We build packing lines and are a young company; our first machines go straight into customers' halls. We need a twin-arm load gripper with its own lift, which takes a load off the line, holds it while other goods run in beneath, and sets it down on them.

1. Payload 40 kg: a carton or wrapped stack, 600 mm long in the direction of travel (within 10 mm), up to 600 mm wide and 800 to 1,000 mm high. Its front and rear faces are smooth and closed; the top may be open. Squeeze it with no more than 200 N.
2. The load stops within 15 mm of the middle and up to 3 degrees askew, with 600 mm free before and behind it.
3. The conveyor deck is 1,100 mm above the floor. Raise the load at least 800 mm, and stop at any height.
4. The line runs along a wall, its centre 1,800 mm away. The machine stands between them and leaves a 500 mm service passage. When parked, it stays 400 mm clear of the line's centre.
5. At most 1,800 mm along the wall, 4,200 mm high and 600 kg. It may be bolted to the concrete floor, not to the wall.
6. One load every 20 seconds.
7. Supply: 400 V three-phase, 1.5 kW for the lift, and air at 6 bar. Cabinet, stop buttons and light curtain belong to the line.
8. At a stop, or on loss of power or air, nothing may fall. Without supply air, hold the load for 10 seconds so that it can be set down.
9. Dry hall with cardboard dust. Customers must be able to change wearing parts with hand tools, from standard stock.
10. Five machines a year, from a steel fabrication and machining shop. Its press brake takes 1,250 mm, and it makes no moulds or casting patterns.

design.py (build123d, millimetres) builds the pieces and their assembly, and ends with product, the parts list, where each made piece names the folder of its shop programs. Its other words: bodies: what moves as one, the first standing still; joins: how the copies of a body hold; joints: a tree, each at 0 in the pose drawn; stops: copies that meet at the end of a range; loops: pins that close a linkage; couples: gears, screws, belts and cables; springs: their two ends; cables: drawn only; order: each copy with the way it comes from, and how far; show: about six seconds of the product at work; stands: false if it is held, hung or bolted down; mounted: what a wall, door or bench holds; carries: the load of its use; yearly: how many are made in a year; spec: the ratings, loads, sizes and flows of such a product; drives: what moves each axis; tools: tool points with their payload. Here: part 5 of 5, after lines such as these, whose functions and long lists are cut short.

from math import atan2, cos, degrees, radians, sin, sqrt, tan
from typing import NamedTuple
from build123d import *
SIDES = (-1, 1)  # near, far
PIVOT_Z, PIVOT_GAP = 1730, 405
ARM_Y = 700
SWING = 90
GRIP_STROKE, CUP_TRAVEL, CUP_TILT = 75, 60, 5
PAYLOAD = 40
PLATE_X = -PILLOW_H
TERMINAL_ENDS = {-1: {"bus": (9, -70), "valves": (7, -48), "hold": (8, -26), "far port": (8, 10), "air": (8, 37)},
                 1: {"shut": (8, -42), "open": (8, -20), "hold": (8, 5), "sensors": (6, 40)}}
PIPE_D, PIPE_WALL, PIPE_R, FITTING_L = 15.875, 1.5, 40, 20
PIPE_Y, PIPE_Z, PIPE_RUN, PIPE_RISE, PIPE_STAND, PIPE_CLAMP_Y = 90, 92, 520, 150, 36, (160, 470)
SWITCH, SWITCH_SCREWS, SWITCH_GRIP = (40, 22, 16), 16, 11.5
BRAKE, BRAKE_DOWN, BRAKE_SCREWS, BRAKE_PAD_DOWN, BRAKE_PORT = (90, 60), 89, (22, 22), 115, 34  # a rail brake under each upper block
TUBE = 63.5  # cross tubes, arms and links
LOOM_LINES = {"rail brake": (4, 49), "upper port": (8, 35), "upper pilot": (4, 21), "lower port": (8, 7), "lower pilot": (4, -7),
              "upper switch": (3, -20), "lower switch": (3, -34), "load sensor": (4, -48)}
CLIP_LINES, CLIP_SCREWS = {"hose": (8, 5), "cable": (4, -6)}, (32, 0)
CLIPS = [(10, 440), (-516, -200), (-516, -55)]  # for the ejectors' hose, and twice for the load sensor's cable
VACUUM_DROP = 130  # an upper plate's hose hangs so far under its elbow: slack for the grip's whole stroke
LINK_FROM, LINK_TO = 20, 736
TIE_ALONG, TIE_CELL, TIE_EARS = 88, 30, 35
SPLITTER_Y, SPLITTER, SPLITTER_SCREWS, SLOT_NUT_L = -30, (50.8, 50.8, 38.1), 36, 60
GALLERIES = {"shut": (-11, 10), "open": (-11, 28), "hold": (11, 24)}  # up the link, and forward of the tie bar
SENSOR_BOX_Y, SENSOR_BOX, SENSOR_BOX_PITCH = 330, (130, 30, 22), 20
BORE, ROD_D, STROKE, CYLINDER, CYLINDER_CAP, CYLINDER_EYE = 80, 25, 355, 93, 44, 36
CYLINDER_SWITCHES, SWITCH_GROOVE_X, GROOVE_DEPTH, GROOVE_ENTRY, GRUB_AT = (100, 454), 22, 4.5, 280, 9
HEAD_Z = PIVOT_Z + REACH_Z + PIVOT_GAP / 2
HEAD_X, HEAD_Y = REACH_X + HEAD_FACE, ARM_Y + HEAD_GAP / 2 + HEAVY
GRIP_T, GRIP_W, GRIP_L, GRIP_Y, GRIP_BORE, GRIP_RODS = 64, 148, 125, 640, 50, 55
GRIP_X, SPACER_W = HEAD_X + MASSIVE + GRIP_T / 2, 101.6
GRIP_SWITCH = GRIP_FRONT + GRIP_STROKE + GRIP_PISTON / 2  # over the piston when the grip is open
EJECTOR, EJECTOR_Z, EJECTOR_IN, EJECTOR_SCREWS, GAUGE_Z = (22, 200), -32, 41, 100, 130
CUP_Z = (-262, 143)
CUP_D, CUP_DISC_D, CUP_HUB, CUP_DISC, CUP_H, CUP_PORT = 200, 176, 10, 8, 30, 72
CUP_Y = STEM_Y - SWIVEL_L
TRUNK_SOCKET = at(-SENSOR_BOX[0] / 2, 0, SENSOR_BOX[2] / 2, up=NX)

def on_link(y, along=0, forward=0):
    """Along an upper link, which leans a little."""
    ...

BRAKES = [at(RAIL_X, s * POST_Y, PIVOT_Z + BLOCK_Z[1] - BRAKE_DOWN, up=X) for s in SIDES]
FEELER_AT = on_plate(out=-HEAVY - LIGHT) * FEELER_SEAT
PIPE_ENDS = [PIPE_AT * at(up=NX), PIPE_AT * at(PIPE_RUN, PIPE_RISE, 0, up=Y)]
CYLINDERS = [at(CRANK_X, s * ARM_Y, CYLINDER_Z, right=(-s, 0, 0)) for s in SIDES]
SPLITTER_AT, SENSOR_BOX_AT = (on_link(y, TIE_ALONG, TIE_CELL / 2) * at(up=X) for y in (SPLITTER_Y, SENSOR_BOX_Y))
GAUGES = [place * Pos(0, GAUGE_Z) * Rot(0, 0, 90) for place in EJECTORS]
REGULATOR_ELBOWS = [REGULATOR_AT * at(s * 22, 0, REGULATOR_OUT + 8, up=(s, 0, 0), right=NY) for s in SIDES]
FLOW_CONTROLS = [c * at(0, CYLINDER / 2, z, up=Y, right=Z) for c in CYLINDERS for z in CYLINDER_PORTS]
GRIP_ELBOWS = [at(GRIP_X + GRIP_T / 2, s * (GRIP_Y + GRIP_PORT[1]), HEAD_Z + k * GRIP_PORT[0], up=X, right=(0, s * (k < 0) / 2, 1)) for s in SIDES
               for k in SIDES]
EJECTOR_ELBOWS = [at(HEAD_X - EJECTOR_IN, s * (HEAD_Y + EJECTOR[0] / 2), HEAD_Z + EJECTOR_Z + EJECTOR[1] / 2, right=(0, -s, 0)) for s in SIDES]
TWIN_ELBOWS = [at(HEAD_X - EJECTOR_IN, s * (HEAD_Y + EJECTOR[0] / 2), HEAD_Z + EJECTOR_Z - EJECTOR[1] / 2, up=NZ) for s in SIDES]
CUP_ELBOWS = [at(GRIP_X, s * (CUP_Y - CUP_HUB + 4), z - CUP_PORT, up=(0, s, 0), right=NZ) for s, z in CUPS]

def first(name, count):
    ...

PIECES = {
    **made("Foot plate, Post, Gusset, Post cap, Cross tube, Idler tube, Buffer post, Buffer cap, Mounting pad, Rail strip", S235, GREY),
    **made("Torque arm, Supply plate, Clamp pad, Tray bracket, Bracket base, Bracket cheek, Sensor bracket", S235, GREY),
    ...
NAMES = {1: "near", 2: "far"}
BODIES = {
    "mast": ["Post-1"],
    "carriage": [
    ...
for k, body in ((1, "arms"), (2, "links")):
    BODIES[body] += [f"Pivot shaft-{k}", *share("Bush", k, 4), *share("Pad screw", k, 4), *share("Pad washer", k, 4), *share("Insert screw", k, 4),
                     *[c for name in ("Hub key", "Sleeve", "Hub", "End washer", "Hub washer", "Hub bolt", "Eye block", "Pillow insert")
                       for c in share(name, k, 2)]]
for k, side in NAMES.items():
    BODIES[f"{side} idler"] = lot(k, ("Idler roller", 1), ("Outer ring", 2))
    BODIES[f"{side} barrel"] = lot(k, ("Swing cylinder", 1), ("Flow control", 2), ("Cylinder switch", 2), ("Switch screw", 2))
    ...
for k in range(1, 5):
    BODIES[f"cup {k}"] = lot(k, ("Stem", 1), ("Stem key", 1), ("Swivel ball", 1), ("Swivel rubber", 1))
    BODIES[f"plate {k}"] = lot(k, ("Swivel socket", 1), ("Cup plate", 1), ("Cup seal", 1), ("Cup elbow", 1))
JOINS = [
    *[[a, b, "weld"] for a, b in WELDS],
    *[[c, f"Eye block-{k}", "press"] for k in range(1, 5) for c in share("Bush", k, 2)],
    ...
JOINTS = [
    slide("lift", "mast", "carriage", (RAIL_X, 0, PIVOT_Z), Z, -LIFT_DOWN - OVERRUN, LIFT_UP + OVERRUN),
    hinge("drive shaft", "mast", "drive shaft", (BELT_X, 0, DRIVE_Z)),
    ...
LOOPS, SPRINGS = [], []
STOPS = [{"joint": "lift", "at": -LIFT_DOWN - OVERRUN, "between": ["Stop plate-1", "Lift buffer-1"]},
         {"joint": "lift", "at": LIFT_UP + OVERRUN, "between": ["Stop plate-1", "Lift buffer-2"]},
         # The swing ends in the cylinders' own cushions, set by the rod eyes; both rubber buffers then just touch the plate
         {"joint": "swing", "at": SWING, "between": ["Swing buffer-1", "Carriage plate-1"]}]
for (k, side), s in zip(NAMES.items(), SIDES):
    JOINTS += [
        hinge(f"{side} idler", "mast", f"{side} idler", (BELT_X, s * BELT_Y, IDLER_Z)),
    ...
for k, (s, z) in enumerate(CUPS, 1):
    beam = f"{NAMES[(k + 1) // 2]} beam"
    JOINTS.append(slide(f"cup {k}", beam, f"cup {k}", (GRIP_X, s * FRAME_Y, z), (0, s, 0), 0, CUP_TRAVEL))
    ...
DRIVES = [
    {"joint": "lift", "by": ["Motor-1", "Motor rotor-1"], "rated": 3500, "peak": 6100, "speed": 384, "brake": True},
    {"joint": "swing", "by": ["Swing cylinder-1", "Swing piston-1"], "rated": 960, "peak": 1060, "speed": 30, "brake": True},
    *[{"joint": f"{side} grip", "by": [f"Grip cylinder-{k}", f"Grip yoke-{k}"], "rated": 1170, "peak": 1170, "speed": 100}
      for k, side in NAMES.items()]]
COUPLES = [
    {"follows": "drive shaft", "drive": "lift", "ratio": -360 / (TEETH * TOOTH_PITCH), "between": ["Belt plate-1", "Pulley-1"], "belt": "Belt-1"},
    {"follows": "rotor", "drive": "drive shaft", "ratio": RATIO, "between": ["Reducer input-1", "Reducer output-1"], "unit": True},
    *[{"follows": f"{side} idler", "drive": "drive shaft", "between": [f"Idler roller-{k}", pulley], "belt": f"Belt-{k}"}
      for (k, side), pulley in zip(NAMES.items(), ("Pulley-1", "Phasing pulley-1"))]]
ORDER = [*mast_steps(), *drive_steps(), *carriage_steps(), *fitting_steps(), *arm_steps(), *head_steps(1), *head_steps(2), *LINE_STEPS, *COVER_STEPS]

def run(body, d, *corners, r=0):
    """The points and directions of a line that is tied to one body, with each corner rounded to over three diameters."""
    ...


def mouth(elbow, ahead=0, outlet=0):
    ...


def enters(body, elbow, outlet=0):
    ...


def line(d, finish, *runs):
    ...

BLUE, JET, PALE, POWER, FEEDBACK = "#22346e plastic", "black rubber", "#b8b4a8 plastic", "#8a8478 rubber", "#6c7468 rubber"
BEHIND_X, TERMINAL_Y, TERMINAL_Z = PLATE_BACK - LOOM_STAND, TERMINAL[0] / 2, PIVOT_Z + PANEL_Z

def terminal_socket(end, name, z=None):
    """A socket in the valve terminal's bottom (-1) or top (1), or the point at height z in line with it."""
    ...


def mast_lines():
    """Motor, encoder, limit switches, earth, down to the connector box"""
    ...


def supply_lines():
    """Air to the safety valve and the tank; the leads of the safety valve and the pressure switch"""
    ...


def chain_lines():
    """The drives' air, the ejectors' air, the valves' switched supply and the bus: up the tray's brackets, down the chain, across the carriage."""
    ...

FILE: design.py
def from_terminal(name, s, back, y, low=None):
    """One line of the loom: out of the terminal's side, through its clamps across the back of the carriage, round the rib and down."""
    d, up = LOOM_LINES[name]
    z = TERMINAL_Z + up
    return run("carriage", d, (BEHIND_X, s * TERMINAL_Y, z), (BEHIND_X, s * 500, z), (back, s * 555, z), (back, s * y, z),
               *[(back, s * y, low)] * bool(low))


def carriage_lines():
    """Air from the regulator to the terminal, on to the swing cylinders, the pilots of their check valves and the rail brakes; the switches."""
    outlet, pipe_x, pipe_z = mouth(REGULATOR_ELBOWS[1]), PLATE_X + PIPE_STAND, PIVOT_Z + PIPE_Z
    sensor = [(FEELER_AT * Pos(SWITCH[0] / 2 + ahead, 0, 10)).position for ahead in (-2, 20)]
    rise, lane = CLIPS[1][0] - CLIP_LINES["cable"][1], TERMINAL_Z + LOOM_LINES["load sensor"][1]
    lines = [
        line(8, BLUE, run("carriage", 8, outlet, (outlet.X, outlet.Y, 1830), terminal_socket(-1, "air", 1830), terminal_socket(-1, "air"))),
        line(8, BLUE, run("carriage", 8, terminal_socket(-1, "far port"), terminal_socket(-1, "far port", pipe_z - 14), (pipe_x, 10, pipe_z - 14),
                          (pipe_x, PIPE_Y - 28, pipe_z), (pipe_x, PIPE_Y - 4, pipe_z))),
        line(8, BLUE, run("carriage", 8, (pipe_x, PIPE_Y + PIPE_RUN, pipe_z + PIPE_RISE + 4), (pipe_x, PIPE_Y + PIPE_RUN, 2030), (-100, 625, 2030)),
             enters("far barrel", FLOW_CONTROLS[3])),
        line(8, JET, from_terminal("upper port", -1, -135, 600), enters("near barrel", FLOW_CONTROLS[1])),
        line(4, JET, run("carriage", 4, *sensor, (BEHIND_X, rise, sensor[0].Z + 90), (BEHIND_X, rise, lane), (BEHIND_X, -TERMINAL_Y, lane)))]
    for (k, side), s in zip(NAMES.items(), SIDES):
        barrel, (lower, upper) = f"{side} barrel", FLOW_CONTROLS[2 * k - 2: 2 * k]
        lines += [line(8, PALE, from_terminal("lower port", s, -135, 615, 1600), enters(barrel, lower)),
                  line(4, JET, from_terminal("lower pilot", s, -135, 604, 1600), enters(barrel, lower, 1)),
                  line(4, JET, from_terminal("upper pilot", s, -143, 580), enters(barrel, upper, 1))]
        port, z = (BRAKES[k - 1] * Pos(-s * BRAKE[0] / 2, 0, BRAKE_PORT)).position, TERMINAL_Z + LOOM_LINES["rail brake"][1]
        lines.append(line(4, BLUE, run("carriage", 4, (BEHIND_X, s * TERMINAL_Y, z), (BEHIND_X, s * 240, z), (port.X, s * 280, port.Z), port)))
        for name, z, back in zip(("lower switch", "upper switch"), CYLINDER_SWITCHES, (-146, -153)):
            switch = (CYLINDERS[k - 1] * Pos(SWITCH_GROOVE_X, CYLINDER / 2 + 3, z)).position
            lines.append(line(3, JET, from_terminal(name, s, back, 595, switch.Z + 100), [[barrel, tuple(switch), (0, s, 0)]]))
    return lines


def link_point(y, along, forward):
    return on_link(y, along, forward).position


def splitter_lines():
    """From the terminal to the splitter and the sensor box on the tie bar, with slack for the swing."""
    lines, face, under = [], TIE_CELL / 2, TIE_ALONG - SPLITTER[1] / 2

    def through_window(name):
        d, y = TERMINAL_ENDS[1][name]
        return run("carriage", d, terminal_socket(1, name), terminal_socket(1, name, 2062), (-35, y, 2062))

    for name in ("shut", "open"):
        out = face + GALLERIES[name][1]
        lines.append(line(8, JET, through_window(name),
                          run("links", 8, link_point(SPLITTER_Y, under - 20, out), link_point(SPLITTER_Y, under - 2, out))))
    y, out = TERMINAL_ENDS[1]["sensors"][1], face + SENSOR_BOX[2] / 2
    lines.append(line(6, JET, through_window("sensors"),
                      run("links", 6, link_point(y, under - 25, out), link_point(y, under, out), link_point(200, under, out),
                          link_point(235, TIE_ALONG, out), (SENSOR_BOX_AT * TRUNK_SOCKET).position)))
    y, along, front = TERMINAL_ENDS[1]["hold"][1], TIE_ALONG + GALLERIES["hold"][0], face + SPLITTER[2]
    lines.append(line(8, BLUE, run("carriage", 8, terminal_socket(1, "hold"), (BEHIND_X, y, 2220), (-20, y, 2420), (200, y, 2420),
                                   (200, y, 2335), r=80),
                      run("links", 8, link_point(SPLITTER_Y, along, front + 25), link_point(SPLITTER_Y, along, front + 2))))
    return lines


def head_lines():
    """From the tie bar to each head: grip shut and open, the ejector's air and valves, two switches; vacuum to its switch and the plates."""
    lines, face = [], TIE_CELL / 2
    for (k, side), s in zip(NAMES.items(), SIDES):
        head, beam, inner = f"{side} head", f"{side} beam", s * (ARM_Y - TUBE / 2 - 7)

        def climb(lane, forward, top):
            """The end of the bundle along the top of the tie bar, and the start of a lane on the link's inner face."""
            return [link_point(s * 600, top, forward), link_point(inner, 230, lane)]

        def hose(name, lane, forward, wait):
            """From the splitter, one after the other, up onto the tie bar."""
            (up, out), start, top = GALLERIES[name], SPLITTER_Y + s * SPLITTER[0] / 2, TIE_ALONG + face + 5
            near = face + (out if up > 0 else 10)
            return [link_point(start + s * 2, TIE_ALONG + up, face + out), link_point(start + s * wait, TIE_ALONG + up, face + out),
                    link_point(start + s * (wait + 50), top + 1, near), link_point(start + s * (wait + 110), top, forward),
                    *climb(lane, forward, top)]

        def cable(n, lane, forward):
            """From the sensor box, onto the hoses."""
            y, out, top = SENSOR_BOX_Y + s * (n + 0.5) * SENSOR_BOX_PITCH, face + SENSOR_BOX[2] / 2, TIE_ALONG + face + 13
            return [link_point(y, TIE_ALONG + face, out), link_point(y, top + 26 - 6 * n, out), link_point(y + s * 50, top + 26 - 6 * n, forward),
                    link_point(y + s * 110, top, forward), *climb(lane, forward, top), link_point(inner, LINK_TO, lane)]

        def over(name, lane, forward, wait, turn, y):
            """On up the link's back, to where the hose leaves it."""
            back = -TUBE / 2 - 5
            return run("links", 8, *hose(name, lane, forward, wait), link_point(inner, turn, lane), link_point(inner, turn + 60, back - 8),
                       link_point(s * y, turn + 130, back), link_point(s * y, LINK_TO, back))

        lower, upper = GRIP_ELBOWS[2 * k - 2: 2 * k]
        lines += [
            line(8, BLUE, over("shut", -20, -9, 30, 350, 715), run(head, 8, mouth(upper, 70), mouth(upper))),
            line(8, JET, over("open", -9, 0, 60, 400, 685), run(head, 8, mouth(lower, 70) + Vector(0, 0, 170), mouth(lower, 70), mouth(lower))),
            line(8, BLUE, run("links", 8, *hose("hold", 3, 9, 130), link_point(inner, 690, 3), link_point(inner - s * 40, 690, 3)),
                 run(head, 8, mouth(EJECTOR_ELBOWS[k - 1], 115), mouth(EJECTOR_ELBOWS[k - 1])))]
        gauge = (GAUGES[k - 1] * Pos(SWITCH[0] / 2, 0, 9)).position
        switch = Vector(GRIP_X + GRIP_T / 2 + 4.5, s * (GRIP_Y + GRIP_SWITCH + 10), HEAD_Z)
        plug, port = (Vector(HEAD_X - EJECTOR_IN + way * EJECTOR[0] / 2, s * (HEAD_Y + 9), HEAD_Z + 30) for way in (1, -1))
        lines += [
            line(3, JET, run("links", 3, *cable(0, 11, -3)),
                 run(head, 3, gauge + Vector(28, 0, 100), gauge + Vector(28, 0, 40), gauge + Vector(0, 0, 15), gauge)),
            line(3, JET, run("links", 3, *cable(1, 15, 2)),
                 run(head, 3, switch + Vector(-40, 0, 200), switch + Vector(14, 0, 100), switch + Vector(14, 0, 0), switch)),
            line(4, JET, run("links", 4, *cable(2, 20, 7)), run(head, 4, plug + Vector(24, 0, 220), plug + Vector(24, 0, 0), plug)),
            line(4, BLUE, run(head, 4, port, port + Vector(-16, 0, 0), port + Vector(-16, 0, GAUGE_Z - 30), port + Vector(0, 0, GAUGE_Z - 30)))]
        twin, low, high = TWIN_ELBOWS[k - 1], *CUP_ELBOWS[2 * k - 2: 2 * k]
        for outlet, cup, elbow in ((0, 2 * k, high), (1, 2 * k - 1, low)):
            start, front, z = mouth(twin, 0, outlet), GRIP_X + 50 + 12 * outlet, HEAD_Z - 85 - 12 * outlet
            way, end = [(front, s * 570, z - 20), (front, s * 520, z)], enters(f"plate {cup}", elbow)
            if outlet:
                way += [(front, s * 485, z), (GRIP_X - 105, s * 485, z), (GRIP_X - 105, s * 485, HEAD_Z - 340)]
            else:
                sag = mouth(elbow, VACUUM_DROP)
                end = run(f"plate {cup}", 8, sag + Vector(20, s * 25, 0), sag, mouth(elbow))
            lines.append(line(8, BLUE, run(head, 8, start, mouth(twin, 55, outlet), (GRIP_X + 15, s * 690, start.Z)), run(beam, 8, *way), end))
    return lines


# Supply. The cabinet holds main switch, controller, servo drive, 24 V supply and safety relay; its lines end at the connector box.
#   Servo drive, 400 V behind a 10 A breaker, 3.5 A and 10 A peak: motor cable 4 x 1.5 with earth and two brake cores (24 V, 0.8 A);
#     encoder cable, 5 V.
#   Earth: from the box's earth bar to the motor by its cable, and to the mast by a lead and screw of its own. The carriage carries only 24 V.
#   24 V, never switched, fused at 2 A, with the field bus (line "bus"): through the chain to the terminal's node, which reads the cylinder switches
#     and the load sensor; by way of the sensor box it reads the grip and vacuum switches and works the ejectors' suction and blow-off valves.
#   24 V, switched in both poles by the safety relay, fused at 2 A (line "valves"): through the chain to the terminal's valve coils, and nothing else.
#     One valve swings, one grips, one opens the four check valves, one opens the rail brakes; without current the last two vent.
#   24 V, 0.2 A, two more channels of the safety relay: the safety valve's two coils; its position contacts lie in the relay's reset loop.
#   24 V, fused at 0.5 A: two limit switches, the zone switch, straight to the connector box.
#   Air, 0.6 MPa: inlet plug, service unit with the pressure switch, non-return valve, 10 l tank, and from there two hoses through the chain.
#     Line "air": safety valve with soft start, filter regulator, the terminal's valves, and so all four cylinders, the pilots and the rail brakes.
#     Line "hold": past the safety valve, through a gallery of its own in terminal and splitter, to the ejectors, which suck without current.
#   The lift starts only when both vacuum switches read -60 kPa. When the supply falls under 0.5 MPa the controller sets the load down, which
#     takes 3 s; the tank feeds both ejectors for 12 s. For service, park or lower the arms, lock the shut-off valve and bleed the tank.
#   The line's stop buttons and light curtain work the safety relay. Without the bus or the controller, it cuts line "valves" and drops the safety
#     valve: the grips lose their force, the check valves shut on the swing, and the rail brakes close as their air runs out. The servo drive brakes
#     the lift in 0.15 s; then the relay takes its torque off and drops the motor's brake. Lines "bus" and "hold" stay on, and so does the vacuum.
#     Arms, belts and plates can crush: the unit stands behind that curtain.
CABLES = [*mast_lines(), *supply_lines(), *chain_lines(), *carriage_lines(), *splitter_lines(), *head_lines()]

FLOWS = [{"of": "air", "bar": 6, "in": tuple((PIPE_ENDS[0] * Pos(0, 0, FITTING_L - 3)).position),
          "out": tuple((PIPE_ENDS[1] * Pos(0, 0, FITTING_L - 3)).position), "bore": 5},
         {"of": "air", "bar": 0.6, "in": (GRIP_X, CUP_HUB + CUP_DISC + 2 - CUP_Y, HEAD_Z + CUP_Z[0] - CUP_PORT),
          "out": tuple(mouth(CUP_ELBOWS[0], -3)), "bore": 5}]
OPEN, SHUT = ({f"{side} grip": stroke for side in NAMES.values()} for stroke in (0, GRIP_STROKE))
product = {
    "name": "Twin-arm pallet load gripper",
    "yearly": 5,
    "pieces": PIECES,
    "bodies": BODIES,
    "joins": JOINS,
    "joints": JOINTS,
    "stops": STOPS,
    "loops": LOOPS,
    "couples": COUPLES,
    "springs": SPRINGS,
    "drives": DRIVES,
    "tools": [{"on": f"Beam-{k}", "at": (GRIP_X, s * (CUP_Y - CUP_H), HEAD_Z + sum(CUP_Z) / 2), "payload_kg": PAYLOAD / 2}
              for k, s in zip(NAMES, SIDES)],
    "cables": CABLES,
    "order": ORDER,
    "show": [{"move": {"swing": SWING, "lift": -250}, "seconds": 3}, {"move": SHUT, "seconds": 0.8}, {"move": {"lift": 350}, "seconds": 1.6},
             {"move": {"lift": 200}, "seconds": 0.6}, {"move": OPEN, "seconds": 0.8}, {"move": {"swing": 0, "lift": 0}, "seconds": 3}],
    "stands": False,
    "mounted": first("Foot plate", 2),  # by eight M20 anchors, before the carriage goes on
    "spec": {"grams": 530000, "volts": 400, "watts": 1500, "flows": FLOWS},
    "carries": [{"on": first("Cup plate", 4), "newtons": 10 * PAYLOAD}],
}
